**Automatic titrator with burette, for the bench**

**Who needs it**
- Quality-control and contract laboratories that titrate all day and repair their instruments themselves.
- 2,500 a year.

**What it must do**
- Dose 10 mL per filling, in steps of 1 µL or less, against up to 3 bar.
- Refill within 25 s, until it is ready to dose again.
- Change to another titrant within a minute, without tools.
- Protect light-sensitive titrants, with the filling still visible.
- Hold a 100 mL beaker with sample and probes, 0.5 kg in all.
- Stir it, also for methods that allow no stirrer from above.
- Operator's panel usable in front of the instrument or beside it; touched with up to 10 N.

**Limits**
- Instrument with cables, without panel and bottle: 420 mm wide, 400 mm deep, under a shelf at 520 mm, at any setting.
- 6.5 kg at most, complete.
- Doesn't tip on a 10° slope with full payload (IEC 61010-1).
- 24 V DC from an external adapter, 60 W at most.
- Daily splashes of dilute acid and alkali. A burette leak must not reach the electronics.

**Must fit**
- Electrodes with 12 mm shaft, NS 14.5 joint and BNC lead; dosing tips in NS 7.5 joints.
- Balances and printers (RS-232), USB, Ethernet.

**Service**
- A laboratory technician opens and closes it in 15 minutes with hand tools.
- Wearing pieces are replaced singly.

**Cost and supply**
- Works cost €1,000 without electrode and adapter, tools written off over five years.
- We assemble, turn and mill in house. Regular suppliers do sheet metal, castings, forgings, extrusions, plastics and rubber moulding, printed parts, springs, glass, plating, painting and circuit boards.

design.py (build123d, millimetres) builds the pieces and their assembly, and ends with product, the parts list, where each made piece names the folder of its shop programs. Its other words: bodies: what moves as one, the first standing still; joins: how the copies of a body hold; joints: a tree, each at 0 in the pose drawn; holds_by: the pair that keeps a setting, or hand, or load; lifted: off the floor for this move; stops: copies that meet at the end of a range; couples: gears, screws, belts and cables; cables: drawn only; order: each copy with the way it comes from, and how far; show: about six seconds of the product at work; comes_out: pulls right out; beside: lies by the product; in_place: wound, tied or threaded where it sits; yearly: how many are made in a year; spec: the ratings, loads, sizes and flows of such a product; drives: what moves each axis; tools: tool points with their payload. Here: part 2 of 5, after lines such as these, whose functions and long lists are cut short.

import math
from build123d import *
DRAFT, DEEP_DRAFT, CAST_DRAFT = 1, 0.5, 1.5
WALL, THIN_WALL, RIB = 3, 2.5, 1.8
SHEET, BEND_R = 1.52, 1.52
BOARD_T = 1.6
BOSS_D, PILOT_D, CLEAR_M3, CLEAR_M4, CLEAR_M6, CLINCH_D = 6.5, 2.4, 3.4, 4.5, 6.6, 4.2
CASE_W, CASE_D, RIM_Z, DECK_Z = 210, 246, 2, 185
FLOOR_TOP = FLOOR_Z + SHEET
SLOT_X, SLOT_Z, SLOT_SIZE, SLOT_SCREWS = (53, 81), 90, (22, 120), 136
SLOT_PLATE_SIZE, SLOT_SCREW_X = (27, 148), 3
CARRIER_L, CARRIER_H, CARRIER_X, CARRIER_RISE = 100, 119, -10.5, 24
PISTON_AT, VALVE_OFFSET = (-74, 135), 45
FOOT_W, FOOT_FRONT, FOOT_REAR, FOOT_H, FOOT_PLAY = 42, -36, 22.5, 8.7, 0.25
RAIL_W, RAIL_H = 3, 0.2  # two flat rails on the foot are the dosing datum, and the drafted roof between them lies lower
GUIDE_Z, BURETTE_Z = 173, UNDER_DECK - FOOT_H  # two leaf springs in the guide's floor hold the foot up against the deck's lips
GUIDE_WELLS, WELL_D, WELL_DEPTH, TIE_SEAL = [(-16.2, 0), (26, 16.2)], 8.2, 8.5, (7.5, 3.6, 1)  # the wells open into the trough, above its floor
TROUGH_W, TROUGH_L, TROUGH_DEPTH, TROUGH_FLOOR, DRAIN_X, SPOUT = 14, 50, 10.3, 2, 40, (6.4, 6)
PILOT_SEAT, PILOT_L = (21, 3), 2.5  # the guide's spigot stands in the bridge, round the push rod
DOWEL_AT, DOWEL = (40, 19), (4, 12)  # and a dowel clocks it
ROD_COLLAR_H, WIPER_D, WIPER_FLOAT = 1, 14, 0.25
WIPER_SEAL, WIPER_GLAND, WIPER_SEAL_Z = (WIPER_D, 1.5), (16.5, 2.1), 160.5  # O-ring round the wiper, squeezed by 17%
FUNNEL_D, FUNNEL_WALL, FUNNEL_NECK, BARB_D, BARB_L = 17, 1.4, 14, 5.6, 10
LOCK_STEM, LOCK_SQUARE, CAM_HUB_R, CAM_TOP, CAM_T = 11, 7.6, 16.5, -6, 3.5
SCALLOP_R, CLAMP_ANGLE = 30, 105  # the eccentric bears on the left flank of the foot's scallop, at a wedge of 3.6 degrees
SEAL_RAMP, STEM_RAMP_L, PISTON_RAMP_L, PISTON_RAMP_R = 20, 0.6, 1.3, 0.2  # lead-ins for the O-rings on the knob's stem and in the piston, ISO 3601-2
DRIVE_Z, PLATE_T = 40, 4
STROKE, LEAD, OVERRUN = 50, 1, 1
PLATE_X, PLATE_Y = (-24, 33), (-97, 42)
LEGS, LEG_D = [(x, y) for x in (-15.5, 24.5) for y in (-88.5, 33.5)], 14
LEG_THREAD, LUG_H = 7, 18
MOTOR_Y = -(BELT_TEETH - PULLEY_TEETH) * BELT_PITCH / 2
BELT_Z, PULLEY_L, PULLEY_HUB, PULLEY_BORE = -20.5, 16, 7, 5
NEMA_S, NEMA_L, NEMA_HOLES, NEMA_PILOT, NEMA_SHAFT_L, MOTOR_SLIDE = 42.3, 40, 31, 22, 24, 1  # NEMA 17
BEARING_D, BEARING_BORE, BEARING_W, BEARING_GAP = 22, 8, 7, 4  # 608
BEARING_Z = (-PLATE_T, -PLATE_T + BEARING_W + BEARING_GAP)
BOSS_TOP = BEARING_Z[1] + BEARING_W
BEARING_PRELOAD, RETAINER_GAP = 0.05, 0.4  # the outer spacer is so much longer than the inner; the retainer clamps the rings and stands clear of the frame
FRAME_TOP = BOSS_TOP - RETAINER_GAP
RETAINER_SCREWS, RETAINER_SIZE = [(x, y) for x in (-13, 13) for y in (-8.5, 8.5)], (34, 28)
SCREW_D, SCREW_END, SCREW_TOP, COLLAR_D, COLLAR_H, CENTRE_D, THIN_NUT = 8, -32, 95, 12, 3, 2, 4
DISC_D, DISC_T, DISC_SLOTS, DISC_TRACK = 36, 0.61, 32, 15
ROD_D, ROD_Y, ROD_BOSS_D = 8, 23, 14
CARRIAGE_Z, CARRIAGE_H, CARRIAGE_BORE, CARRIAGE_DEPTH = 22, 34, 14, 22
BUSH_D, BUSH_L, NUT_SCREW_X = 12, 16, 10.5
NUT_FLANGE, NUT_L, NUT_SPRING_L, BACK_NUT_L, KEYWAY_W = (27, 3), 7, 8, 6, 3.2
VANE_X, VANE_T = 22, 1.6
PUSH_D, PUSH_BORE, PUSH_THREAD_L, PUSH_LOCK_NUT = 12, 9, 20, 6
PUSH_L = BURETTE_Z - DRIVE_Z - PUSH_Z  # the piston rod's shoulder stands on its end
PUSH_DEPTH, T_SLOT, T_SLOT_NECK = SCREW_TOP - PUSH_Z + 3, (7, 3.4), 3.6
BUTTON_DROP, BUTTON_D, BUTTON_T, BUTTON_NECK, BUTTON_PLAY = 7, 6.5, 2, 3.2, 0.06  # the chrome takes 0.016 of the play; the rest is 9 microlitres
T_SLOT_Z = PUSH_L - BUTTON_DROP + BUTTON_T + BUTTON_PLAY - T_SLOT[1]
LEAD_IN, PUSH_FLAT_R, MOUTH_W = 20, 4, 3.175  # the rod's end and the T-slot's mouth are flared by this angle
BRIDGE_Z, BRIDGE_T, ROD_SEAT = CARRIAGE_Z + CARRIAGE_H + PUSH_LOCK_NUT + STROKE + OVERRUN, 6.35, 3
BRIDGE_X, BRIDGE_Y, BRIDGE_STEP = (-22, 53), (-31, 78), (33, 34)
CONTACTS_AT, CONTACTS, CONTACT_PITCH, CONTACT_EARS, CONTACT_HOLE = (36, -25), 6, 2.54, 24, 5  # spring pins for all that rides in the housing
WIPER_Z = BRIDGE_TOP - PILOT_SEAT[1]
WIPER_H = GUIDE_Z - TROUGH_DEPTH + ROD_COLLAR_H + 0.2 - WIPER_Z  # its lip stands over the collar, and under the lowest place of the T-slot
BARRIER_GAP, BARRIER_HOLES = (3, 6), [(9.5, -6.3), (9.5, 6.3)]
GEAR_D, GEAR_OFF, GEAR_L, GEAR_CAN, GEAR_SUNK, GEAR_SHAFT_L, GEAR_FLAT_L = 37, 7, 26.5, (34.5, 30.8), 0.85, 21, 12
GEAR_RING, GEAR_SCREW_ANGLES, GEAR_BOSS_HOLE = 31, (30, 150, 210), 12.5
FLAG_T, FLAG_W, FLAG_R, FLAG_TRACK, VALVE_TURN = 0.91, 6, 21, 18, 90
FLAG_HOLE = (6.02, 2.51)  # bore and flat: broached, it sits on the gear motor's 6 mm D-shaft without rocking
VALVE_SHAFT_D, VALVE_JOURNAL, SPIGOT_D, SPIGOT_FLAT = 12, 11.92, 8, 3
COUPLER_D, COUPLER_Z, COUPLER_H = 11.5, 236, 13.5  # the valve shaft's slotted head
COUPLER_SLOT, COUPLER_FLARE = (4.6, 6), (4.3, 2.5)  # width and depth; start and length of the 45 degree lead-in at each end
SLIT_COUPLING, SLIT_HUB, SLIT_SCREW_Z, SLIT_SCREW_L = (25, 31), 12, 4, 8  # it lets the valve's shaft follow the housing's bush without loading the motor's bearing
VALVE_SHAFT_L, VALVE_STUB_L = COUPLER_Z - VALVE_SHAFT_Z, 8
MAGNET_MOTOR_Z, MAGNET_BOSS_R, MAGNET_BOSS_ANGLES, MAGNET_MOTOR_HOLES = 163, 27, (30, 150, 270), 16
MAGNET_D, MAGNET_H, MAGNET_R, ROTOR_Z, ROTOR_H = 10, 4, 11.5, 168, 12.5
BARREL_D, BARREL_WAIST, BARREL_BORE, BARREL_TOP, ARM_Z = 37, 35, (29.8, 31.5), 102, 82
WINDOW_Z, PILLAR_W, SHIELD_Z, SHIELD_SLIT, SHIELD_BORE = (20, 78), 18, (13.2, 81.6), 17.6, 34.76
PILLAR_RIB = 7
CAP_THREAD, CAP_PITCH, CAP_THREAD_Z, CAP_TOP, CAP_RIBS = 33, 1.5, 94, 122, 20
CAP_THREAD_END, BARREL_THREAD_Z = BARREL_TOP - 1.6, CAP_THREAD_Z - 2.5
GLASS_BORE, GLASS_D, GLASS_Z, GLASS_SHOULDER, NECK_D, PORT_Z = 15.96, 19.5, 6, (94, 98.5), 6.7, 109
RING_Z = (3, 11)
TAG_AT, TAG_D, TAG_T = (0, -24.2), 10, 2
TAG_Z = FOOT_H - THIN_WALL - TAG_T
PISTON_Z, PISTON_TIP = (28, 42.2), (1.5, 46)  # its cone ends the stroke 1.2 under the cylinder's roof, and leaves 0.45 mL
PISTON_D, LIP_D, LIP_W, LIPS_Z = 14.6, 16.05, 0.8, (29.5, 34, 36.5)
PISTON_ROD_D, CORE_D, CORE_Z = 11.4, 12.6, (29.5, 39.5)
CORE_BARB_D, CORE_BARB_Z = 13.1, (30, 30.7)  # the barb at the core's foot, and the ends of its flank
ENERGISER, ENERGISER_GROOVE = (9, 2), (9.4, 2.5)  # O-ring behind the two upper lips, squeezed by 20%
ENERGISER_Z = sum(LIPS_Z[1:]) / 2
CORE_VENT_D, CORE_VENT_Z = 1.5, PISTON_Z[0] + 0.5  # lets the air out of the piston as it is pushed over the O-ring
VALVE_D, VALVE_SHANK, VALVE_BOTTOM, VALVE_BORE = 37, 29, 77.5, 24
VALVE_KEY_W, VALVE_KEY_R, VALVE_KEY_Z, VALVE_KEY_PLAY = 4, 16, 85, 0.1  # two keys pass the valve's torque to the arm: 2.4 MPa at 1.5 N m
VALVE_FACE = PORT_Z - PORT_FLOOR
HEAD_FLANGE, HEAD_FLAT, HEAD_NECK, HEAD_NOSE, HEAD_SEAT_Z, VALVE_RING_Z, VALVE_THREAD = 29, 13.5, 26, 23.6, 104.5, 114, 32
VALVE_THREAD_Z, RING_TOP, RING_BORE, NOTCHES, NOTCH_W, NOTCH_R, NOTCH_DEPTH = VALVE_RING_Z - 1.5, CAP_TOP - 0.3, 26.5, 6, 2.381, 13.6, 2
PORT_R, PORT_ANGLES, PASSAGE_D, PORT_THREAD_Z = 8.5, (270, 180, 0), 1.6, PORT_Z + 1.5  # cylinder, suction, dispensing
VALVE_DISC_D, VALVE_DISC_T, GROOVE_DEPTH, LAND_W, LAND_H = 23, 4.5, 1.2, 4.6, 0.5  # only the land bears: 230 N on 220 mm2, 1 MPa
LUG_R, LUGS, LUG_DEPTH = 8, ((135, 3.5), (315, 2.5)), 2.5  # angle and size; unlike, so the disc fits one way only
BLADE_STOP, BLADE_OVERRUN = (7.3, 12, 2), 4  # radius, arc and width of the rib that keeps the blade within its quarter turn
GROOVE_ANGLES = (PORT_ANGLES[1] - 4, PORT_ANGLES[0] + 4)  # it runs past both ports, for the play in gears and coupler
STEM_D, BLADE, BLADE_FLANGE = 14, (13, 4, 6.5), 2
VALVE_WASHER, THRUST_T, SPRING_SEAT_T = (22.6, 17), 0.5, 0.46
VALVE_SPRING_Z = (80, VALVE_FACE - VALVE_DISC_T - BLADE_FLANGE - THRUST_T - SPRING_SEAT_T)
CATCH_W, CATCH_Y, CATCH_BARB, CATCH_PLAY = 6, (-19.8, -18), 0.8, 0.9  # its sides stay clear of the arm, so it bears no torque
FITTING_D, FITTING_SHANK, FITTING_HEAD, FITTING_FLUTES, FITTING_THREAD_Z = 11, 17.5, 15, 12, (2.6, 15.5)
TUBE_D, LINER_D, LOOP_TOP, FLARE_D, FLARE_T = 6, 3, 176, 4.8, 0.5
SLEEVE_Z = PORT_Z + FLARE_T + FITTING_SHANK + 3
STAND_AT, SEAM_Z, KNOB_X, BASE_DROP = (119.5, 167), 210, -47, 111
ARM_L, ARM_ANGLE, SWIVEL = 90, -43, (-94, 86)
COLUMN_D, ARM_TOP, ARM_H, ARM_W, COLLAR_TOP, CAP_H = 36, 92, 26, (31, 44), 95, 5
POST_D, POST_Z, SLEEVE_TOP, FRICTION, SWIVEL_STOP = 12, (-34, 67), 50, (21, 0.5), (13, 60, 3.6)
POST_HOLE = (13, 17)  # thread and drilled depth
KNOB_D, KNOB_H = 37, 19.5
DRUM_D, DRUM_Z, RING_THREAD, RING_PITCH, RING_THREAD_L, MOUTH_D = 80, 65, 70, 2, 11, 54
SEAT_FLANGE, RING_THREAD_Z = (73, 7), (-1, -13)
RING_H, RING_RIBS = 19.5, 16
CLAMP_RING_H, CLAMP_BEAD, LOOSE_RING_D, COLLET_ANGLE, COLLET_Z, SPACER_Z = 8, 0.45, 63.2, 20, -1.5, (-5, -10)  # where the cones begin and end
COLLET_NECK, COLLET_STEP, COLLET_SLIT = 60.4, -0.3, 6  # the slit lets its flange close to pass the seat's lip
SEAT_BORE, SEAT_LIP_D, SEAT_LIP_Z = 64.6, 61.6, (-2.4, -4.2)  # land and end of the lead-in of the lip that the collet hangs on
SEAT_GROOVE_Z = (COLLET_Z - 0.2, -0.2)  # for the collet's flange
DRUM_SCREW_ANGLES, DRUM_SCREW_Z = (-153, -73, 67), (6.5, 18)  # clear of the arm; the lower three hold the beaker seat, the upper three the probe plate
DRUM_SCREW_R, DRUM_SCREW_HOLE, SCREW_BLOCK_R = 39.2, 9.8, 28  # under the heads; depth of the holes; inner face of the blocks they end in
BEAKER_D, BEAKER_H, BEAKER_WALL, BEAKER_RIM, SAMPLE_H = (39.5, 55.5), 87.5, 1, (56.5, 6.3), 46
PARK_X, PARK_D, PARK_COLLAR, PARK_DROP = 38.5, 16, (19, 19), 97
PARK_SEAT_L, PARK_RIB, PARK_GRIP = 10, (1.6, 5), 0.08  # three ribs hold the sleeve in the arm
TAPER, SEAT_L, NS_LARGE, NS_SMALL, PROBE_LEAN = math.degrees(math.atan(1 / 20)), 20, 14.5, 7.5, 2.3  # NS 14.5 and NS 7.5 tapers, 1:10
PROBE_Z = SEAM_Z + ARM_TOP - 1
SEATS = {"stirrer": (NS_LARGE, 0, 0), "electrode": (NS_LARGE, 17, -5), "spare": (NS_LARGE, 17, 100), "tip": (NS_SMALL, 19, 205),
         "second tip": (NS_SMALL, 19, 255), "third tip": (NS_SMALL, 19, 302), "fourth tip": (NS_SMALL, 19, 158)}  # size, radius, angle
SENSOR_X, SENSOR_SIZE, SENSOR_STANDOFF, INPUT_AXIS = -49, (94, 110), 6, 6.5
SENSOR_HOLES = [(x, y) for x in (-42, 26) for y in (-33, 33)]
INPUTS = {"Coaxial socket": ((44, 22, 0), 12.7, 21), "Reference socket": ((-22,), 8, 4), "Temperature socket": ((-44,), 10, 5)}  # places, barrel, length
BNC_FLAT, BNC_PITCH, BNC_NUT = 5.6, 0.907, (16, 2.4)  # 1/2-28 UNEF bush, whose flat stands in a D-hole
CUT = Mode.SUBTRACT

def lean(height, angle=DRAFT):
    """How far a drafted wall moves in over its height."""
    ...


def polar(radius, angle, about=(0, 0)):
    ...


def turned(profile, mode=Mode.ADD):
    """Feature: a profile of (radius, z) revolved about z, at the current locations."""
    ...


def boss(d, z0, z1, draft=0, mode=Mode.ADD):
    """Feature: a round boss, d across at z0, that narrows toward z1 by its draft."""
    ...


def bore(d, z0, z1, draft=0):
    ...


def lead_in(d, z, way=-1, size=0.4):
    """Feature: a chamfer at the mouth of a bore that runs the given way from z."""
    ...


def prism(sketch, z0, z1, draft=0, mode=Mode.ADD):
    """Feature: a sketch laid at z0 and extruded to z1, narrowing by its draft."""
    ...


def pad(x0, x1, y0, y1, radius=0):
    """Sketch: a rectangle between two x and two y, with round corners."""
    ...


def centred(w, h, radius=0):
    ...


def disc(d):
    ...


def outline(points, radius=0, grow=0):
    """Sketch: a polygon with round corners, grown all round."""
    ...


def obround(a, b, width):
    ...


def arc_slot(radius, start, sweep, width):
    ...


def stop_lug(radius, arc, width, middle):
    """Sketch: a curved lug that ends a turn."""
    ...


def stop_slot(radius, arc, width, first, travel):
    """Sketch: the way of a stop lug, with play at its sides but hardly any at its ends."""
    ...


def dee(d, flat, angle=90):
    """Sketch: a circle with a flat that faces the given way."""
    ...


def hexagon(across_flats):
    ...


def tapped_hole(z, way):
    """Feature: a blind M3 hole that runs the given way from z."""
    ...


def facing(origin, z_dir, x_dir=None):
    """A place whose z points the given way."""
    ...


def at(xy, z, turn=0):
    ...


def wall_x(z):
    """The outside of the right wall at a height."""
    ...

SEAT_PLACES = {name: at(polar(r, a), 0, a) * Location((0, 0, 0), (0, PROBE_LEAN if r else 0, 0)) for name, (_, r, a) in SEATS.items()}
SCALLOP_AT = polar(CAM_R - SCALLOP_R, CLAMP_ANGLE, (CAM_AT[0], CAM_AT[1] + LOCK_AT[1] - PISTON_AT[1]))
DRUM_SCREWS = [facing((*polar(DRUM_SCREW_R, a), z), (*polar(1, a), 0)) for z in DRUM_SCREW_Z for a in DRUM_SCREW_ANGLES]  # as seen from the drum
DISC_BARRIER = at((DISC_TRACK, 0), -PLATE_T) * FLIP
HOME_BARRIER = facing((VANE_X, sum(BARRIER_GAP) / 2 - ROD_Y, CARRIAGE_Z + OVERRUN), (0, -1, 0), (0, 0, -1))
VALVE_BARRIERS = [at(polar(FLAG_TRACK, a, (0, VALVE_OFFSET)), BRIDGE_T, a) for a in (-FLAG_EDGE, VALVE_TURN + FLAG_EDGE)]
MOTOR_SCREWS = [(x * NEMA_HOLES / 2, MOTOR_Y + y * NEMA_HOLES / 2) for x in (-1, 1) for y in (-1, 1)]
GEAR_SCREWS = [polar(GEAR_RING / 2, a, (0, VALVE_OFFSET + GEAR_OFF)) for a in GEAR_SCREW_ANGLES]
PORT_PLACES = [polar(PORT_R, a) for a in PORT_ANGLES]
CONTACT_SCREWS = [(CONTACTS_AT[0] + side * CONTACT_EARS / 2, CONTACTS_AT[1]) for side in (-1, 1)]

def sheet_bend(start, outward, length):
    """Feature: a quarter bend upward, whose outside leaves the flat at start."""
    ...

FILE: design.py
def make_sensor_plate():
    """The rear plate of the sensor board; its long flange carries and shields the board, and its two screws bond it to the chassis."""
    knee, half = BEND_R + SHEET, SLOT_PLATE_SIZE[1] / 2
    with BuildPart() as plate:
        with BuildSketch() as carrier:
            add(pad(-CARRIER_L, -BEND_R, -CARRIER_H / 2, CARRIER_H / 2))
            chamfer(carrier.vertices().group_by(Axis.X)[0], 4)
            with Locations(*[(SENSOR_X + x, y) for x, y in SENSOR_HOLES]):
                Circle(CLINCH_D / 2, mode=CUT)
        extrude(amount=SHEET)
        sheet_bend((-BEND_R, 0, 0), (1, 0, 0), CARRIER_H)
        with BuildSketch(Plane.YZ):
            add(pad(-CARRIER_H / 2, CARRIER_H / 2, knee, CARRIER_RISE))
            add(pad(-half, half, knee + 3, CARRIER_RISE, 2))
            with Locations(*[(side * SLOT_SCREWS / 2, SLOT_SCREW_X - CARRIER_X) for side in (-1, 1)]):
                Circle(CLEAR_M3 / 2, mode=CUT)
            for name, (places, barrel, _) in INPUTS.items():
                with Locations(*[(y, SENSOR_STANDOFF + BOARD_T + INPUT_AXIS) for y in places]):
                    add(dee(barrel + 0.3, BNC_FLAT + 0.15) if name == "Coaxial socket" else disc(barrel + 1), mode=CUT)
        extrude(amount=SHEET)
    return plate.part


def make_blank_plate():
    with BuildPart() as plate:
        with BuildSketch():
            RectangleRounded(*SLOT_PLATE_SIZE, 2)
            with Locations(*[(SLOT_SCREW_X, side * SLOT_SCREWS / 2) for side in (-1, 1)]):
                Circle(CLEAR_M3 / 2, mode=CUT)
        extrude(amount=SHEET)
    return plate.part


# Piston drive


def drive_frame_casting():
    """The frame as it leaves the die, with cored holes where it is bored."""
    foot, lug_y, rod_top = FLOOR_TOP - DRIVE_Z, HOME_BARRIER.position.Y, CARRIAGE_Z - OVERRUN
    with BuildPart() as casting:
        prism(pad(*PLATE_X, *PLATE_Y, 8), 0, -PLATE_T, CAST_DRAFT)
        for x in (LEGS[0][0] - 5, LEGS[-1][0] + 5):
            prism(pad(x - 1.5, x + 1.5, LEGS[0][1], LEGS[-1][1] if x < 0 else -14), -PLATE_T, -PLATE_T - 8, CAST_DRAFT)
        with Locations(*LEGS):
            boss(LEG_D, -PLATE_T, foot, CAST_DRAFT)
            bore(LEG_D - 5.5, 0, foot + LEG_THREAD, CAST_DRAFT)
            bore(3.1, foot, foot + LEG_THREAD, 2 * CAST_DRAFT / 3)
        boss(BEARING_D + 7, 0, FRAME_TOP, CAST_DRAFT)
        boss(BEARING_D + 5, -PLATE_T, -PLATE_T - 2, CAST_DRAFT)
        with Locations(*RETAINER_SCREWS):
            boss(7.5, 0, FRAME_TOP, CAST_DRAFT)
        bore(BEARING_D - 0.5, FRAME_TOP, BEARING_Z[0] + 0.4, CAST_DRAFT)
        bore(BEARING_D - 3, BEARING_Z[0] + 0.4, -PLATE_T - 2, CAST_DRAFT)
        with Locations((0, -ROD_Y), (0, ROD_Y)):  # the tops of these bosses are the carriage's lower stop
            boss(ROD_BOSS_D, 0, rod_top, CAST_DRAFT)
            bore(ROD_D - 0.6, rod_top, 0.4, CAST_DRAFT)
            bore(CLEAR_M4 + 0.2, -PLATE_T, 0.4, CAST_DRAFT)
        prism(pad(VANE_X - 9.5, VANE_X + 9.5, lug_y - 0.7, lug_y + 4.5), 0, LUG_H, CAST_DRAFT)
        prism(obround((0, MOTOR_Y - MOTOR_SLIDE), (0, MOTOR_Y + MOTOR_SLIDE), NEMA_PILOT + 0.6), 0, -PLATE_T, CAST_DRAFT, CUT)
        with Locations(*MOTOR_SCREWS):  # slots, to tension the belt
            prism(obround((0, -MOTOR_SLIDE), (0, MOTOR_SLIDE), CLEAR_M3 + 0.2), 0, -PLATE_T, CAST_DRAFT, CUT)
    return casting.part


def make_drive_frame():
    foot, lug_y = FLOOR_TOP - DRIVE_Z, HOME_BARRIER.position.Y
    with BuildPart() as frame:
        add(drive_frame_casting())
        with Locations(*LEGS):
            bore(4, foot, foot + LEG_THREAD)
        with Locations(*RETAINER_SCREWS):
            tapped_hole(FRAME_TOP, -1)
        bore(BEARING_D, FRAME_TOP, BEARING_Z[0])
        lead_in(BEARING_D, FRAME_TOP)
        with Locations((0, -ROD_Y), (0, ROD_Y)):
            bore(ROD_D, CARRIAGE_Z, 0)
            lead_in(ROD_D, CARRIAGE_Z - OVERRUN)
        prism(pad(VANE_X - 11, VANE_X + 11, lug_y - 2, lug_y), 0, CARRIAGE_Z, mode=CUT)
        with Locations(HOME_BARRIER, DISC_BARRIER):
            with Locations(*BARRIER_HOLES):
                bore(3, 0, -PLATE_T - 0.5)
    return frame.part


def make_bearing_spacer():
    with BuildPart() as spacer:
        boss(BEARING_D - 0.1, 0, BEARING_GAP + BEARING_PRELOAD)
        bore(BEARING_D - 3, 0, BEARING_GAP + BEARING_PRELOAD)
    return spacer.part


def make_retainer():
    with BuildPart() as retainer:
        with BuildSketch():
            RectangleRounded(*RETAINER_SIZE, 4)
            Circle(BEARING_D / 2 - 1.5, mode=CUT)
            with Locations(*RETAINER_SCREWS):
                Circle(CLEAR_M3 / 2, mode=CUT)
        extrude(amount=SHEET)
    return retainer.part


LOCK_THREAD_Z = (BELT_Z + 5, BEARING_Z[0] + 1)
LEAD_THREAD_Z = (BOSS_TOP + COLLAR_H + 2, SCREW_TOP)


def make_lead_screw():
    r, root, collar, centre = SCREW_D / 2, SCREW_D / 2 - 0.7, BOSS_TOP + COLLAR_H, lean(CENTRE_D / 2, 60)
    with BuildPart() as screw:
        turned([(0, SCREW_END + centre), (CENTRE_D / 2, SCREW_END), (PULLEY_BORE / 2 - 0.3, SCREW_END), (PULLEY_BORE / 2 - 0.01, SCREW_END + 0.3), (PULLEY_BORE / 2 - 0.01, LOCK_THREAD_Z[0]),
                (root, LOCK_THREAD_Z[0]), (r, LOCK_THREAD_Z[0] + 0.7), (r, BOSS_TOP), (COLLAR_D / 2, BOSS_TOP), (COLLAR_D / 2, collar), (root, collar),
                (root, LEAD_THREAD_Z[0]), (r, LEAD_THREAD_Z[0]), (r, SCREW_TOP - 0.7), (root, SCREW_TOP), (CENTRE_D / 2, SCREW_TOP), (0, SCREW_TOP - centre)])
        prism(pad(PULLEY_BORE / 2 - 0.5, 5, -3, 3), SCREW_END, SCREW_END + PULLEY_HUB, mode=CUT)  # flat for the pulley's set screw
    return screw.part


def make_slotted_disc():
    with BuildPart() as wheel:
        with BuildSketch():
            Circle(DISC_D / 2)
            Circle(SCREW_D / 2 + 0.1, mode=CUT)
            with PolarLocations(DISC_TRACK, DISC_SLOTS):
                Rectangle(3.5, 1.4, mode=CUT)
        extrude(amount=DISC_T)
    return wheel.part


def carriage_plan():
    with BuildSketch() as plan:
        SlotCenterToCenter(2 * ROD_Y, BUSH_D + 5, rotation=90)
        SlotCenterToCenter(2 * NUT_SCREW_X - 3, 12)
        fillet([v for v in plan.vertices() if abs(v.Y) < 7 and abs(v.X) < BUSH_D / 2 + 2.6], 0.4)
        add(pad(0, VANE_X + 3, -ROD_Y - VANE_T / 2, -ROD_Y + VANE_T / 2, 0.5))  # vane for the home barrier
    return plan.sketch


KEY_SCREW = facing((-CARRIAGE_BORE / 2 + 0.8, 0, NUT_L + NUT_SPRING_L + BACK_NUT_L / 2), (-1, 0, 0))  # at the tip of the screw that keeps the back nut from turning


def make_carriage():
    with BuildPart() as carriage:
        prism(carriage_plan(), 0, CARRIAGE_H)
        bore(CARRIAGE_BORE, 0, CARRIAGE_DEPTH)
        bore(PUSH_D, 0, CARRIAGE_H)
        lead_in(CARRIAGE_BORE, 0, 1)
        with Locations((0, -ROD_Y), (0, ROD_Y)):
            bore(BUSH_D, 0, CARRIAGE_H)
            lead_in(BUSH_D, 0, 1)
        with Locations((-NUT_SCREW_X, 0), (NUT_SCREW_X, 0)):
            tapped_hole(0, 1)
        with Locations(KEY_SCREW):
            bore(3, 0, NUT_SCREW_X)
    return carriage.part


def make_lead_nut():
    r = CARRIAGE_BORE / 2 - 0.02
    with BuildPart() as nut:
        turned([(0, -NUT_FLANGE[1]), (NUT_FLANGE[0] / 2, -NUT_FLANGE[1]), (NUT_FLANGE[0] / 2, 0), (r, 0), (r, NUT_L - 0.4), (r - 0.4, NUT_L), (0, NUT_L)])
        bore(SCREW_D, -NUT_FLANGE[1], NUT_L)
        with Locations((-NUT_SCREW_X, 0), (NUT_SCREW_X, 0)):
            bore(CLEAR_M3, -NUT_FLANGE[1], 0)
    return nut.part


def make_back_nut():
    """A spring pushes it away from the lead nut, so that the thread has no backlash."""
    with BuildPart() as nut:
        boss(CARRIAGE_BORE - 0.1, 0, BACK_NUT_L)
        chamfer(nut.edges().group_by(Axis.Z)[-1], 0.4)
        bore(SCREW_D, 0, BACK_NUT_L)
        prism(pad(-CARRIAGE_BORE, KEY_SCREW.position.X + 0.2, -KEYWAY_W / 2, KEYWAY_W / 2), 0, BACK_NUT_L, mode=CUT)
    return nut.part


def slot_mouth():
    """The ends of the middle line of the T-slot's flared mouth, as (x, z)."""
    inner = polar(MOUTH_W / 2, LEAD_IN - 90, (BUTTON_D / 2, T_SLOT_Z + T_SLOT[1]))
    return inner, polar(PUSH_D / 2, LEAD_IN, inner)


def make_push_rod():
    """Its lips fill the neck of the piston's rod; the flares draw in a piston that stands 0.7 too high or too low."""
    r = PUSH_D / 2
    with BuildPart() as rod:
        turned([(0, 0), (r - 0.7, 0), (r, 0.7), (r, PUSH_L - lean(r - PUSH_FLAT_R, LEAD_IN)), (PUSH_FLAT_R, PUSH_L), (0, PUSH_L)])
        bore(PUSH_BORE, 0, PUSH_DEPTH)
        prism(centred(2 * PUSH_D, T_SLOT[0]), T_SLOT_Z, T_SLOT_Z + T_SLOT[1], mode=CUT)  # T-slot for the piston's button
        prism(centred(2 * PUSH_D, T_SLOT_NECK), T_SLOT_Z, PUSH_L, mode=CUT)
        with Locations(Plane.XZ.location):
            prism(obround(*slot_mouth(), MOUTH_W), -PUSH_D, PUSH_D, mode=CUT)
    return rod.part


def make_wiper():
    """Its O-ring presses the thin sleeve on the push rod, seals it in the guide, and lets it follow the rod."""
    lip, r, foot, shoulder = PUSH_D / 2 - 0.04, WIPER_D / 2, WIPER_GLAND[0] / 2 - WIPER_FLOAT, WIPER_SEAL_Z - WIPER_GLAND[1] / 2 - WIPER_Z
    with BuildPart() as wiper:
        turned([(lip, WIPER_H), (lip, shoulder), (lip + 0.8, 0), (foot, 0), (foot, shoulder), (r, shoulder), (r, WIPER_H - 0.2), (r - 0.2, WIPER_H)])
    return wiper.part


def bridge_plan():
    (left, right), (front, rear), (x, y) = BRIDGE_X, BRIDGE_Y, BRIDGE_STEP
    return outline([(left, front), (right, front), (right, y - right + x), (x, y), (x, rear), (left, rear)], 5)


BRIDGE_TAPS = GUIDE_WELLS + CONTACT_SCREWS + [tuple((place * at(hole, 0)).position)[:2] for place in VALVE_BARRIERS for hole in BARRIER_HOLES]


def make_bridge():
    """Ties the guide rods, stops the carriage, centres the guide, and carries the valve's motor, the drain's funnel and the spring pins."""
    with BuildPart() as bridge:
        prism(bridge_plan(), 0, BRIDGE_T)
        bore(PUSH_D + 1, 0, BRIDGE_T)
        bore(PILOT_SEAT[0], BRIDGE_T, BRIDGE_T - PILOT_SEAT[1])
        lead_in(PILOT_SEAT[0], BRIDGE_T)
        with Locations(DOWEL_AT):
            bore(DOWEL[0], 0, BRIDGE_T)
        with Locations((0, -ROD_Y), (0, ROD_Y)):
            bore(ROD_D, 0, ROD_SEAT)
            lead_in(ROD_D, 0, 1)
            bore(CLEAR_M4, 0, BRIDGE_T)
        with Locations((0, VALVE_OFFSET + GEAR_OFF)):
            bore(GEAR_D + 0.3, 0, GEAR_SUNK)
        with Locations((0, VALVE_OFFSET)):
            bore(GEAR_BOSS_HOLE, 0, BRIDGE_T)
        with Locations((DRAIN_X, 0)):
            bore(FUNNEL_D, 0, BRIDGE_T)
        with Locations(CONTACTS_AT):
            bore(CONTACT_HOLE, 0, BRIDGE_T)
        with Locations(*GEAR_SCREWS):
            bore(3.2, 0, BRIDGE_T)
        with Locations(*BRIDGE_TAPS):
            bore(3, 0, BRIDGE_T)
    return bridge.part


# Valve drive and magnetic stirrer


def make_valve_flag():
    with BuildPart() as flag:
        with BuildSketch():
            Circle(VALVE_SHAFT_D / 2 + 1)
            add(pad(0, FLAG_R, -FLAG_W / 2, FLAG_W / 2, 1))
            add(dee(*FLAG_HOLE, 270), mode=CUT)
        extrude(amount=FLAG_T)
    return flag.part


SLIT_SCREWS = [facing((0, -flat, z), (0, -1, 0)) for flat, z in ((2.5, SLIT_SCREW_Z), (SPIGOT_FLAT, SLIT_COUPLING[1] - SLIT_SCREW_Z))]  # at their tips, on the shafts' flats


def coupler_jaw(side):
    """One wall of the valve shaft's slot, from lead-in to lead-in."""
    half, (start, length) = COUPLER_SLOT[0] / 2, COUPLER_FLARE
    return [(side * x, side * y) for x, y in ((start + length, half + length), (start, half), (-start, half), (-start - length, half + length))]


def make_valve_shaft():
    """The flat of its stub takes the coupling's set screw. The slot in its head takes the valve's blade as the burette slides in; the head passes the tower's bush, so the housing lifts off over it."""
    r, head, top, stub, low = VALVE_JOURNAL / 2, COUPLER_D / 2, VALVE_SHAFT_L + COUPLER_H, SPIGOT_D / 2 - 0.01, -VALVE_STUB_L
    with BuildPart() as shaft:
        turned([(0, low), (stub - 0.5, low), (stub, low + 0.5), (stub, 0), (r - 0.3, 0), (r, 0.3), (r, VALVE_SHAFT_L - 0.8), (head, VALVE_SHAFT_L),
                (head, top - 0.6), (head - 0.6, top), (0, top)])
        prism(outline(coupler_jaw(1) + coupler_jaw(-1)), top - COUPLER_SLOT[1], top, mode=CUT)
        prism(pad(-5, 5, -8, -SPIGOT_FLAT), low, 0, mode=CUT)
    return shaft.part


def make_stirrer_bracket():
    with BuildPart() as bracket:
        with BuildSketch():
            add(outline([polar(MAGNET_BOSS_R, a) for a in MAGNET_BOSS_ANGLES], grow=5))
            Circle(5.1, mode=CUT)
            with Locations(*[polar(MAGNET_BOSS_R, a) for a in MAGNET_BOSS_ANGLES]):
                Circle(CLEAR_M3 / 2, mode=CUT)
            with GridLocations(MAGNET_MOTOR_HOLES, 0, 2, 1):
                Circle(1.4, mode=CUT)
        extrude(amount=SHEET)
    return bracket.part

def make_magnet_rotor():
    floor = ROTOR_H - MAGNET_H
    with BuildPart() as rotor:
        prism(obround((-MAGNET_R, 0), (MAGNET_R, 0), MAGNET_D + 4), floor, floor - 2)
        boss(6.5, floor - 2, 0, DRAFT)
        with Locations((-MAGNET_R, 0), (MAGNET_R, 0)):
            boss(MAGNET_D + 3.6, floor, floor + 3)
            bore(MAGNET_D - 0.2, floor + 3, floor)
        bore(2.1, 0, floor)
    return rotor.part


# Burette


def side_draft(y0, y1, z0, z1, mode=CUT):
    """Feature: a gap through the burette from side to side, which widens toward both sides."""
    reach = FOOT_W / 2 + 2
    grow = lean(reach, DRAFT)
    for side in (-1, 1):
        with Locations(facing((0, 0, 0), (1, 0, 0), (0, 1, 0))):
            prism(pad(y0 - grow, y1 + grow, z0 - grow, z1 + grow), side * reach, 0, DRAFT, mode)


def barrel_bore(mode=CUT):
    """Feature: the barrel's inside, with the locking screw's thread."""
    r, (bottom, top) = CAP_THREAD / 2, (d / 2 for d in BARREL_BORE)
    turned([(0, BARREL_TOP), (r + 0.3, BARREL_TOP), (r + 0.2, CAP_THREAD_END), (r, CAP_THREAD_END), (r, BARREL_THREAD_Z), (top, BARREL_THREAD_Z),
            (top, BARREL_THREAD_Z - 2), (bottom, RING_Z[0]), (0, RING_Z[0])], mode)


def valve_seat(mode=CUT):
    """Feature: the valve's hole in the side arm, with its two keyways and the slot for its catch."""
    with Locations((0, VALVE_OFFSET)):
        boss(VALVE_SHANK + 0.3, BARREL_TOP, ARM_Z - 1, DEEP_DRAFT, mode)
        prism(centred(2 * VALVE_KEY_R + 0.6, VALVE_KEY_W + 2 * VALVE_KEY_PLAY, 0.4), BARREL_TOP, VALVE_KEY_Z - 0.5, DEEP_DRAFT, mode)
        prism(pad(-CATCH_W / 2 - CATCH_PLAY, CATCH_W / 2 + CATCH_PLAY, CATCH_Y[0] - 0.3, -12), BARREL_TOP, ARM_Z - 1, DEEP_DRAFT, mode)


def make_burette_housing():
    with BuildPart() as housing:
        prism(pad(-FOOT_W / 2, FOOT_W / 2, FOOT_FRONT, FOOT_REAR, 1.5), FOOT_H, 0, DRAFT)
        prism(obround((0, 0), (0, VALVE_OFFSET), BARREL_D), ARM_Z, BARREL_TOP)
        side_draft(FOOT_FRONT + RAIL_W, FOOT_REAR - RAIL_W, FOOT_H - RAIL_H, 2 * FOOT_H)
        side_draft(2 * FOOT_FRONT, 2 * VALVE_OFFSET, 2 * FOOT_H, ARM_Z)
        boss(BARREL_WAIST, FOOT_H - 1, ARM_Z + 1)
        turned([(0, FOOT_H - 1), (BARREL_D / 2, FOOT_H - 1), (BARREL_D / 2, SHIELD_Z[0] - 0.6), (BARREL_WAIST / 2, SHIELD_Z[0] - 0.1), (0, SHIELD_Z[0] - 0.1)])
        for d, width in ((BARREL_D - 1, SHIELD_SLIT - 0.4), (BARREL_D - 0.2, PILLAR_RIB)):  # the right pillar and its rib stand in the light shield's slit
            prism(disc(d) & pad(0, d, -width / 2, width / 2), FOOT_H - 1, ARM_Z + 1)
        side_draft(-BARREL_D, -PILLAR_W / 2, *WINDOW_Z)
        side_draft(PILLAR_W / 2, BARREL_D, *WINDOW_Z)
        barrel_bore()
        bore(GLASS_D + 4, RING_Z[0], 0)
        with BuildSketch(mode=Mode.PRIVATE) as pocket:
            add(pad(2 - BARREL_D / 2, BARREL_D / 2 - 2, 0, VALVE_OFFSET))
            Circle(BARREL_D / 2, mode=CUT)
            with Locations((0, VALVE_OFFSET)):
                Circle(BARREL_D / 2 - 1, mode=CUT)
            fillet(pocket.vertices(), 1)
        prism(pocket.sketch, BARREL_TOP, ARM_Z + THIN_WALL, DEEP_DRAFT, CUT)
        valve_seat()
        with BuildSketch(mode=Mode.PRIVATE) as hollow:  # the foot is cored from below, and holds the radio tag
            add(pad(2 - FOOT_W / 2, FOOT_W / 2 - 2, FOOT_FRONT + 5, FOOT_REAR - 3))
            Circle(BARREL_WAIST / 2, mode=CUT)
        prism(hollow.sketch, 0, FOOT_H - THIN_WALL, DRAFT, CUT)
        with Locations(TAG_AT):
            boss(TAG_D + 2.4, FOOT_H - THIN_WALL, TAG_Z)
            bore(TAG_D - 0.22, FOOT_H - THIN_WALL, TAG_Z)
            prism(centred(TAG_D + 4, 1.5), FOOT_H - THIN_WALL, TAG_Z, mode=CUT)
        with Locations(SCALLOP_AT):
            bore(2 * (SCALLOP_R + lean(DECK_Z + CAM_TOP - BURETTE_Z)), 0, FOOT_H - 2, DRAFT)  # scallop for the lock
    return housing.part


def make_light_shield():
    with BuildPart() as shield:
        with BuildSketch():
            Circle(BARREL_D / 2)
            Circle(SHIELD_BORE / 2, mode=CUT)
            add(pad(0, BARREL_D, -SHIELD_SLIT / 2, SHIELD_SLIT / 2), mode=CUT)
        extrude(amount=SHIELD_Z[1] - SHIELD_Z[0])
    return shield.part


def make_centring_ring():
    with BuildPart() as ring:
        turned([(GLASS_BORE / 2 + 0.7, RING_Z[0]), (14.75, RING_Z[0]), (14.85, RING_Z[1] - 1), (14, RING_Z[1]), (GLASS_D / 2 + 1.4, RING_Z[1]),
                (GLASS_D / 2 + 0.7, RING_Z[1] - 1), (GLASS_D / 2 + 0.6, GLASS_Z), (GLASS_BORE / 2 + 0.7, GLASS_Z)])
    return ring.part


def make_glass_cylinder():
    r, inner = GLASS_D / 2, GLASS_BORE / 2
    with BuildPart() as glass:
        turned([(inner + 0.6, GLASS_Z), (r + 0.5, GLASS_Z), (r, GLASS_Z + 6), (r, GLASS_SHOULDER[0]), (NECK_D / 2, GLASS_SHOULDER[1]), (NECK_D / 2, PORT_Z),
                (1.1, PORT_Z), (1.1, GLASS_SHOULDER[1] - 1), (inner, GLASS_SHOULDER[0] - 1), (inner, GLASS_Z + 6)])
    return glass.part


def shoulder_z(r):
    """The glass cylinder's shoulder at a radius."""
    return GLASS_SHOULDER[0] + (GLASS_SHOULDER[1] - GLASS_SHOULDER[0]) * (GLASS_D / 2 - r) / (GLASS_D / 2 - NECK_D / 2)


def make_locking_screw():
    grip, roof, socket = BARREL_TOP + 0.8, CAP_TOP - THIN_WALL, NECK_D / 2 + 0.2
    with BuildPart() as cap:
        boss(BARREL_D - 1.8, grip, CAP_TOP, DRAFT)
        chamfer(cap.edges().group_by(Axis.Z)[-1], 0.5)
        with PolarLocations(BARREL_D / 2 - 1.3, CAP_RIBS):
            prism(centred(2.6, 2.4), grip, CAP_TOP - 0.6, DRAFT)
        boss(CAP_THREAD, grip, CAP_THREAD_Z)
        chamfer(cap.edges().group_by(Axis.Z)[0], 0.7)
        bore(CAP_THREAD - 4.4, CAP_THREAD_Z, roof, DRAFT)
        turned([(0, roof), (6.4, roof), (6, shoulder_z(6)), (socket, shoulder_z(socket)), (socket - 0.1, PORT_Z + 1), (0, PORT_Z + 1)])
        bore(6, CAP_TOP, PORT_THREAD_Z)
        bore(5, PORT_THREAD_Z, PORT_Z)
    return cap.part


def make_piston():
    """Its thin skirt snaps over the barb of the rod's core, whose O-ring keeps the lips on the glass as the PTFE flows, wears or cools."""
    r, (low, high), (tip_r, tip) = PISTON_D / 2, PISTON_Z, PISTON_TIP
    lips = [p for z in LIPS_Z for p in ((r, z - LIP_W / 2), (LIP_D / 2, z - LIP_W / 2), (LIP_D / 2, z + LIP_W / 2), (r, z + LIP_W / 2))]
    with BuildPart() as piston:
        turned([(0, low), (r, low), *lips, (r, high), (tip_r, tip), (0, tip)])
        bore(CORE_D, low, CORE_Z[1])
        bore(CORE_D + 2 * lean(PISTON_RAMP_L, SEAL_RAMP), low, low + PISTON_RAMP_L, SEAL_RAMP)  # opens wider than the O-ring on its rod
        ramp = piston.faces().filter_by(GeomType.CONE).sort_by(Axis.Z)[0]
        fillet(ramp.edges().filter_by(GeomType.CIRCLE), PISTON_RAMP_R)
        turned([(0, CORE_Z[0]), (CORE_BARB_D / 2, CORE_Z[0]), (CORE_BARB_D / 2, CORE_BARB_Z[0]), (CORE_D / 2, CORE_BARB_Z[1]), (0, CORE_BARB_Z[1])], CUT)
    return piston.part


def make_piston_rod():
    """The barb of its core draws the piston down; the chamfers of its button lead it into the T-slot."""
    r, (low, top), neck = PISTON_ROD_D / 2, CORE_Z, BUTTON_T - BUTTON_DROP
    core, barb = (d / 2 + 0.02 for d in (CORE_D, CORE_BARB_D))
    root, (under, over) = ENERGISER_GROOVE[0] / 2, (ENERGISER_Z + side * ENERGISER_GROOVE[1] / 2 for side in (-1, 1))
    with BuildPart() as rod:
        turned([(0, -BUTTON_DROP), (BUTTON_D / 2 - 0.5, -BUTTON_DROP), (BUTTON_D / 2, 0.5 - BUTTON_DROP), (BUTTON_D / 2, neck - 0.3), (BUTTON_D / 2 - 0.3, neck),
                (BUTTON_NECK / 2, neck), (BUTTON_NECK / 2, 0), (r, 0), (r, low), (barb, low), (barb, CORE_BARB_Z[0]), (core, CORE_BARB_Z[1]),
                (core, under), (root, under), (root, over), (core, over), (core, top - 1.2), (core - 0.6, top), (0, top)])
        bore(CORE_VENT_D, top, CORE_VENT_Z)
        with Locations(facing((0, 0, CORE_VENT_Z), (1, 0, 0))):
            bore(CORE_VENT_D, core, -core)
    return rod.part


def make_valve_body():
    shoulder, barb = BARREL_TOP + 2, ARM_Z - 0.3
    with BuildPart() as body:
        boss(VALVE_D, shoulder, CAP_TOP, DRAFT)
        fillet(body.edges().group_by(Axis.Z)[-1], 0.6)
        boss(VALVE_D - 4, shoulder, BARREL_TOP)
        with PolarLocations(VALVE_D / 2 - 1.7, 6):
            prism(centred(2.6, 1.6), shoulder, BARREL_TOP)
        boss(VALVE_SHANK, BARREL_TOP, VALVE_BOTTOM, DEEP_DRAFT)
        chamfer(body.edges().group_by(Axis.Z)[0], 0.8)
        prism(centred(2 * VALVE_KEY_R, VALVE_KEY_W, 0.4), BARREL_TOP, VALVE_KEY_Z + 2, DEEP_DRAFT)
        prism(centred(2 * VALVE_KEY_R - 0.4, VALVE_KEY_W - 0.4), VALVE_KEY_Z + 2, VALVE_KEY_Z, 20)  # lead-in
        with PolarLocations(VALVE_SHANK / 2, 8, 22.5):
            prism(centred(2.4, 1.6), VALVE_BOTTOM, VALVE_BOTTOM + 3, 2 * DRAFT, CUT)
        with BuildSketch(Plane.YZ):  # snap catch
            Polygon((CATCH_Y[0], CAP_TOP - 1), (CATCH_Y[1] + 0.5, CAP_TOP - 0.6), (CATCH_Y[1] + 0.5, shoulder), (CATCH_Y[1], shoulder), (CATCH_Y[1] - 0.3, VALVE_BOTTOM),
                    (CATCH_Y[0] + 0.6, VALVE_BOTTOM), (CATCH_Y[0] - CATCH_BARB, barb - 0.6), (CATCH_Y[0] - CATCH_BARB, barb), (CATCH_Y[0], barb), align=None)
        extrude(amount=CATCH_W / 2, both=True)
        bore(VALVE_THREAD, CAP_TOP, VALVE_THREAD_Z)
        bore(VALVE_THREAD - 1, VALVE_THREAD_Z, VALVE_THREAD_Z - 1)
        prism(dee(HEAD_FLANGE + 0.4, HEAD_FLAT + 0.2), VALVE_RING_Z, HEAD_SEAT_Z, DEEP_DRAFT, CUT)
        bore(VALVE_BORE, HEAD_SEAT_Z, VALVE_SPRING_Z[0], DEEP_DRAFT)
        bore(STEM_D + 0.2, VALVE_SPRING_Z[0], VALVE_BOTTOM)
        prism(stop_slot(*BLADE_STOP, -BLADE_OVERRUN, VALVE_TURN + 2 * BLADE_OVERRUN), VALVE_SPRING_Z[0], VALVE_BOTTOM, mode=CUT)
    return body.part


def make_valve_head():
    with BuildPart() as head:
        prism(dee(HEAD_FLANGE, HEAD_FLAT), HEAD_SEAT_Z, VALVE_RING_Z)
        boss(HEAD_NOSE, HEAD_SEAT_Z, VALVE_FACE)
        boss(HEAD_NECK, VALVE_RING_Z, CAP_TOP)
        with Locations(*PORT_PLACES):
            bore(6, CAP_TOP, PORT_THREAD_Z)
            bore(5, CAP_TOP, PORT_Z)
            bore(PASSAGE_D, CAP_TOP, VALVE_FACE)
    return head.part


def make_valve_ring():
    with BuildPart() as ring:
        boss(VALVE_THREAD, VALVE_RING_Z, RING_TOP)
        bore(RING_BORE, VALVE_RING_Z, RING_TOP)
        with PolarLocations(0, NOTCHES):  # for its key
            prism(obround((NOTCH_R - 3, 0), (NOTCH_R, 0), NOTCH_W), RING_TOP, RING_TOP - NOTCH_DEPTH, mode=CUT)
    return ring.part


def make_valve_disc():
    """Its groove joins the cylinder's port to the suction port, and a quarter turn on to the dispensing port."""
    with BuildPart() as rotor:
        boss(VALVE_DISC_D, 0, VALVE_DISC_T - LAND_H)
        boss(2 * PORT_R + LAND_W, 0, VALVE_DISC_T)
        bore(2 * PORT_R - LAND_W, VALVE_DISC_T, VALVE_DISC_T - LAND_H)
        prism(arc_slot(PORT_R, GROOVE_ANGLES[0], GROOVE_ANGLES[1] - GROOVE_ANGLES[0], 1.6), VALVE_DISC_T, VALVE_DISC_T - GROOVE_DEPTH, mode=CUT)
        for angle, d in LUGS:
            with Locations(polar(LUG_R, angle)):
                bore(d, 0, LUG_DEPTH)
    return rotor.part


def make_valve_blade():
    top, end = VALVE_FACE - VALVE_DISC_T, VALVE_BOTTOM - BLADE[2]
    with BuildPart() as blade:
        boss(VALVE_DISC_D, top, top - BLADE_FLANGE)
        boss(STEM_D + 0.25, top - BLADE_FLANGE, VALVE_BOTTOM, DEEP_DRAFT)
        prism(stop_lug(*BLADE_STOP, 0), top - BLADE_FLANGE, VALVE_BOTTOM, DEEP_DRAFT)
        prism(centred(BLADE[0], BLADE[1], 0.5), VALVE_BOTTOM, end, DEEP_DRAFT)
        with GridLocations(3, 0, 4, 1):  # cored end
            prism(centred(1.8, 1.4), end, end + 2, DRAFT, CUT)
        with Locations((0, 4.4)):  # this dot marks the rear of the blade
            bore(2, VALVE_BOTTOM, VALVE_BOTTOM + 0.6)
        bore(STEM_D - 5, top, VALVE_BOTTOM + THIN_WALL, DEEP_DRAFT)
        for angle, d in LUGS:
            with Locations(polar(LUG_R, angle)):
                boss(d - 0.1, top, top + 2)
    return blade.part


def ring(outer, inner, height):
    with BuildPart() as washer:
        with BuildSketch():
            Circle(outer / 2)
            Circle(inner / 2, mode=CUT)
        extrude(amount=height)
    return washer.part


def make_thrust_washer():
    return ring(*VALVE_WASHER, THRUST_T)


def make_spring_seat():
    """Spreads the valve spring's force over the PTFE washer."""
    return ring(*VALVE_WASHER, SPRING_SEAT_T)


SPRINGS = {"valve": (2.8, 22.8, 2, 21.4, VALVE_SPRING_Z[1] - VALVE_SPRING_Z[0]), "nut": (1.2, 13, 3, 12.5, NUT_SPRING_L),
           "swivel": (2, 17, 3.5, 24, POST_Z[1] - SLEEVE_TOP - 1)}  # wire, outside, active coils, free and fitted length


def spring(name):
    wire, outer, _, _, fitted = SPRINGS[name]
    return ring(outer, outer - 2 * wire, fitted)


def make_valve_spring():
    return spring("valve")


def make_nut_spring():
    return spring("nut")


def make_swivel_spring():
    return spring("swivel")


def make_fitting():
    """M6 tube fitting; it turns on the tube, and its nose presses the tube's flare on the floor of the port."""
    top = FITTING_SHANK + FITTING_HEAD
    with BuildPart() as fitting:
        turned([(0, 0), (FLARE_D / 2, 0), (FLARE_D / 2, FITTING_THREAD_Z[0] - 0.6), (3, FITTING_THREAD_Z[0]), (3, FITTING_SHANK), (0, FITTING_SHANK)])
        boss(FITTING_D - 1.2, FITTING_SHANK, top, DRAFT)
        with PolarLocations(FITTING_D / 2 - 0.8, FITTING_FLUTES):
            prism(centred(1.6, 1.5), FITTING_SHANK, top - 0.4, DEEP_DRAFT)
        bore(TUBE_D + 0.3, top, FITTING_SHANK + 3, DEEP_DRAFT)
        bore(LINER_D + 0.6, FITTING_SHANK + 3, 0, 0.6)
    return fitting.part


def make_tube_end():
    """The bare end of an FEP tube, flared hot after its fitting is threaded on."""
    flare = PORT_Z + FLARE_T
    with BuildPart() as end:
        turned([(PASSAGE_D / 2, PORT_Z), (FLARE_D / 2, PORT_Z), (FLARE_D / 2, flare), (LINER_D / 2, flare), (LINER_D / 2, SLEEVE_Z), (PASSAGE_D / 2, SLEEVE_Z)])
    return end.part


def make_connection_tube():
    """FEP tube in its red sleeve, from the cylinder to the valve."""
    span, end = VALVE_OFFSET - PORT_R, make_tube_end()
    with BuildPart() as tube:
        with BuildSketch(Plane.XY.offset(LOOP_TOP - span / 2)):
            Circle(TUBE_D / 2)
            Circle(PASSAGE_D / 2, mode=CUT)
        revolve(axis=Axis((0, span / 2, LOOP_TOP - span / 2), (-1, 0, 0)), revolution_arc=180)
        with Locations((0, 0), (0, span)):
            add(end)
            turned([(PASSAGE_D / 2, SLEEVE_Z), (TUBE_D / 2, SLEEVE_Z), (TUBE_D / 2, LOOP_TOP - span / 2), (PASSAGE_D / 2, LOOP_TOP - span / 2)])
    return tube.part


# Stand


def beside_case():
    """Feature: the room that the case takes out of the stand's base."""
    deck, low = DECK_Z - SEAM_Z, -BASE_DROP - 30
    with BuildPart() as room:
        with BuildSketch(Plane.XZ):
            Polygon((-150, deck), (wall_x(DECK_Z) - STAND_AT[0] + 0.05, deck), (wall_x(SEAM_Z + low) - STAND_AT[0] + 0.05, low), (-150, low), align=None)
        extrude(amount=2 * COLUMN_D, both=True)
    return room.part


def make_stand_base():
    deck, width = DECK_Z - SEAM_Z, COLUMN_D + 1
    with BuildPart() as base:
        prism(obround((KNOB_X, 0), (0, 0), width), -BASE_DROP, 0, DEEP_DRAFT)
        fillet(base.edges().group_by(Axis.Z)[-1], 0.8)
        prism(obround((KNOB_X, 0), (0, 0), width - 2 * WALL), -BASE_DROP, -WALL, DEEP_DRAFT, CUT)
        prism(pad(KNOB_X - width / 2 + 2, width / 2 - 2, -RIB / 2 - 0.2, RIB / 2 + 0.2), -WALL, deck + 3, DEEP_DRAFT)
        prism(pad(-RIB / 2 - 0.2, RIB / 2 + 0.2, 2 - width / 2, width / 2 - 2), -WALL, POST_Z[0], DEEP_DRAFT)
        boss(POST_D + 6.5, -WALL, POST_Z[0] - 4, DRAFT)
        bore(POST_D, 0, POST_Z[0])
        lead_in(POST_D, 0)
        bore(CLEAR_M6, POST_Z[0], POST_Z[0] - 4, DRAFT)
        with Locations((KNOB_X, 0)):
            boss(CLEAR_M6 + 6.5, -WALL, deck, DRAFT)
            bore(CLEAR_M6 + 0.4, 0, deck, DEEP_DRAFT)
        add(beside_case(), mode=CUT)
        prism(pad(KNOB_X + 7, KNOB_X + 21, -width, width), deck, deck + 3, mode=CUT)
        prism(stop_lug(*SWIVEL_STOP, 180), 0, WALL)
    return base.part


def make_stand_knob():
    """Pressed on the head of the bolt that clamps the stand to the deck."""
    with BuildPart() as knob:
        boss(KNOB_D, 0, KNOB_H, DRAFT)
        fillet(knob.edges().group_by(Axis.Z)[-1], 2)
        bore(KNOB_D - 2 * THIN_WALL, 0, KNOB_H - THIN_WALL, DRAFT)
        boss(16.5, KNOB_H - THIN_WALL, 1.6, DRAFT)
        prism(hexagon(9.84), 1.6, 5.2, 0.6, CUT)
        bore(9, 5.2, KNOB_H - THIN_WALL, DRAFT)
    return knob.part


def make_post():
    r, (low, high) = POST_D / 2 - 0.015, POST_Z
    with BuildPart() as post:
        turned([(0, low), (r - 0.6, low), (r, low + 0.6), (r, high - 0.6), (r - 0.6, high), (0, high)])
        for end, way in ((low, 1), (high, -1)):
            bore(6, end, end + way * POST_HOLE[0])
            bore(5, end, end + way * POST_HOLE[1])
    return post.part


def make_friction_washer():
    return ring(FRICTION[0], POST_D + 0.4, FRICTION[1])


def make_stand_head():
    """Upper column, arm and the drum that takes the probes and the beaker."""
    floor, (narrow, wide) = FRICTION[1], ARM_W
    with BuildPart() as head:
        prism(outline([(0, -narrow / 2), (ARM_L - 30, -wide / 2), (ARM_L - 30, wide / 2), (0, narrow / 2)]), ARM_TOP, ARM_TOP - ARM_H, DRAFT)
        prism(outline([(0, THIN_WALL - narrow / 2), (ARM_L - 28, THIN_WALL - wide / 2), (ARM_L - 28, wide / 2 - THIN_WALL), (0, narrow / 2 - THIN_WALL)]),
              ARM_TOP - ARM_H, ARM_TOP - WALL, DEEP_DRAFT, CUT)
        boss(COLUMN_D, ARM_TOP, floor, DEEP_DRAFT)
        boss(COLUMN_D, ARM_TOP, COLLAR_TOP)
        bore(COLUMN_D - 2 * THIN_WALL, COLLAR_TOP, floor + WALL, DEEP_DRAFT)
        boss(POST_D + 7, floor + WALL, SLEEVE_TOP, DEEP_DRAFT)
        for rib in (centred(COLUMN_D - 4, RIB + 0.4), centred(RIB + 0.4, COLUMN_D - 4)):
            prism(rib, floor + WALL, SLEEVE_TOP - 10, 0.6)
        bore(POST_D + 0.1, floor, SLEEVE_TOP)
        prism(stop_slot(*SWIVEL_STOP, 180 - ARM_ANGLE - SWIVEL[1], SWIVEL[1] - SWIVEL[0]), floor, floor + WALL, mode=CUT)
        with Locations((PARK_X, 0)):
            end = ARM_TOP - PARK_SEAT_L
            boss(PARK_D + 4, ARM_TOP - WALL, end, DRAFT)
            bore(PARK_D + 0.3, ARM_TOP, end, DEEP_DRAFT)
            with PolarLocations(PARK_D / 2 - lean(PARK_SEAT_L, DEEP_DRAFT) - PARK_GRIP + PARK_RIB[0] / 2, 3):
                boss(PARK_RIB[0], end, end + PARK_RIB[1], DRAFT)
        with Locations((ARM_L, 0)):
            r = DRUM_D / 2
            turned([(0, DRUM_Z), (r - 0.4, DRUM_Z), (r, ARM_TOP - 0.8), (r - 0.8, ARM_TOP), (0, ARM_TOP)])
            bore(DRUM_D - 2 * WALL, ARM_TOP, DRUM_Z + WALL, DRAFT)
            bore(RING_THREAD + 0.3, DRUM_Z + WALL, DRUM_Z, DRAFT)
        with Locations(at((ARM_L, 0), DRUM_Z, -ARM_ANGLE)):
            with Locations(*DRUM_SCREWS):
                bore(BOSS_D, 0, 2)  # flat seat for the screw's head
                bore(CLEAR_M3, 0, -4)
    return head.part


def screw_blocks(places, r, z0, z1):
    """Feature: blocks inside a piece of the drum, out to r, for the screws through the drum's wall."""
    with Locations(*[at((0, 0), 0, a) for a in DRUM_SCREW_ANGLES]):
        prism(pad(SCREW_BLOCK_R, r, -BOSS_D / 2, BOSS_D / 2), z0, z1, DRAFT)
    with Locations(*places):
        bore(PILOT_D, 0, -DRUM_SCREW_HOLE)


def make_beaker_seat():
    """Hangs in the drum by its flange; the beaker's rim stops on its web, and the clamping ring's flange lies between the web and a lip."""
    flange, top, r, lip, (land, ramp), (ledge, roof) = SEAT_FLANGE[0], WALL + SEAT_FLANGE[1], SEAT_BORE / 2, SEAT_LIP_D / 2, SEAT_LIP_Z, SEAT_GROOVE_Z
    with BuildPart() as seat:
        boss(flange, top, WALL, DRAFT)
        boss(RING_THREAD, WALL, -RING_THREAD_L)
        turned([(0, -RING_THREAD_L), (r, -RING_THREAD_L), (r - 0.1, ramp), (lip, land), (lip - 0.02, ledge), (r - 0.1, ledge), (r - 0.1, roof), (lip - 0.02, roof), (lip - 0.02, 0), (0, 0)], CUT)
        bore(RING_THREAD - 3, top, THIN_WALL, 2 * DRAFT)
        bore(MOUTH_D, THIN_WALL, 0, DRAFT)
        screw_blocks(DRUM_SCREWS[:3], RING_THREAD / 2 - 0.5, THIN_WALL - 0.5, top - 0.5)
    return seat.part


def make_column_cap():
    with BuildPart() as cap:
        boss(COLUMN_D + 1, 0, CAP_H, 3 * DRAFT)
        fillet(cap.edges().group_by(Axis.Z)[-1], 1.5)
        boss(COLUMN_D - 2 * THIN_WALL + 0.22, 0, -9, 0.6)
        chamfer(cap.edges().group_by(Axis.Z)[0], 0.5)
        bore(COLUMN_D - 2 * THIN_WALL - 4, -9, CAP_H - THIN_WALL, DRAFT)
    return cap.part


def probe_seats(mode=CUT):
    """Feature: the taper seats."""
    for name, (size, _, _) in SEATS.items():
        with Locations(SEAT_PLACES[name]):
            boss(size + 0.2, 2, -SEAT_L * size / NS_LARGE - 2, TAPER, mode)


def make_probe_plate():
    """Closes the drum, and holds the probes in taper seats that lean toward the beaker's middle."""
    low = SEAM_Z + DRUM_Z + WALL + SEAT_FLANGE[1] - PROBE_Z
    with BuildPart() as plate:
        boss(DRUM_D - 2 * WALL - 2 * lean(1) - 0.2, 0, low, DRAFT)  # with play, so that it lifts out
        bore(DRUM_D - 2 * WALL - 4, low, -THIN_WALL, DEEP_DRAFT)
        screw_blocks([at((0, 0), SEAM_Z + DRUM_Z - PROBE_Z) * place for place in DRUM_SCREWS[3:]], DRUM_D / 2 - WALL - 1.1, 0.5 - THIN_WALL, low + 0.5)
        for name, (size, _, _) in SEATS.items():
            with Locations(SEAT_PLACES[name]):
                boss(size + 3.6, -1, -SEAT_L * size / NS_LARGE, TAPER)
        probe_seats()
    return plate.part


def make_threaded_ring():
    top, lip = RING_THREAD_Z[0], WALL - RING_H
    with BuildPart() as nut:
        boss(DRUM_D - 3.6, top, -RING_H, DRAFT)
        chamfer(nut.edges().group_by(Axis.Z)[0], 1)
        with PolarLocations(DRUM_D / 2 - 1.7, RING_RIBS):
            prism(centred(3, 7, 0.8), top, 2.5 - RING_H, DRAFT)
        bore(RING_THREAD, *RING_THREAD_Z)
        bore(RING_THREAD - RING_PITCH, top, lip)
        bore(BEAKER_RIM[0] + 1.5, lip, -RING_H)
        lead_in(BEAKER_RIM[0] + 1.5, -RING_H, 1, 1)
    return nut.part


def beaker_r(z):
    """The beaker's outside at a depth under its rim."""
    return (BEAKER_D[1] + (BEAKER_D[1] - BEAKER_D[0]) * z / BEAKER_H) / 2


def collet_r(z):
    """The cone between clamping ring and spacing ring, at a depth under the beaker's rim."""
    return LOOSE_RING_D / 2 - lean(z - COLLET_Z, COLLET_ANGLE)


def make_clamping_ring():
    """A collet, which the threaded ring closes on the beaker's rim. It hangs in the seat by its flange, so one turn slack the cone has left it:
    it is free to open by 0.6, and the rim, which needs 0.34, snaps in and out past its bead with 2 to 3 N."""
    r, rim, low, neck = BEAKER_RIM[0] / 2, -BEAKER_RIM[1], -CLAMP_RING_H, COLLET_NECK / 2
    cone = COLLET_Z - (LOOSE_RING_D / 2 - neck + 0.1) / math.tan(math.radians(COLLET_ANGLE))
    with BuildPart() as clamp:
        turned([(r, 0), (neck - 0.6, 0), (neck - 0.3, COLLET_STEP), (LOOSE_RING_D / 2, COLLET_STEP), (LOOSE_RING_D / 2 - 0.03, COLLET_Z), (neck, COLLET_Z),
                (collet_r(cone), cone), (collet_r(low), low), (r + 0.2, low), (r - CLAMP_BEAD, rim - CLAMP_BEAD), (r - lean(rim), rim)])
        prism(pad(0, LOOSE_RING_D, -COLLET_SLIT / 2, COLLET_SLIT / 2), low, 0, 2 * DRAFT, CUT)
    return clamp.part


def make_spacing_ring():
    """It stands on the threaded ring's lip, and its cone closes the clamping ring."""
    (top, throat), low, r = SPACER_Z, WALL - RING_H, LOOSE_RING_D / 2 + 0.1
    with BuildPart() as spacer:
        turned([(r, low), (r - lean(top - low), top), (collet_r(top), top), (collet_r(throat), throat), (collet_r(throat) + 0.7, low)])
    return spacer.part
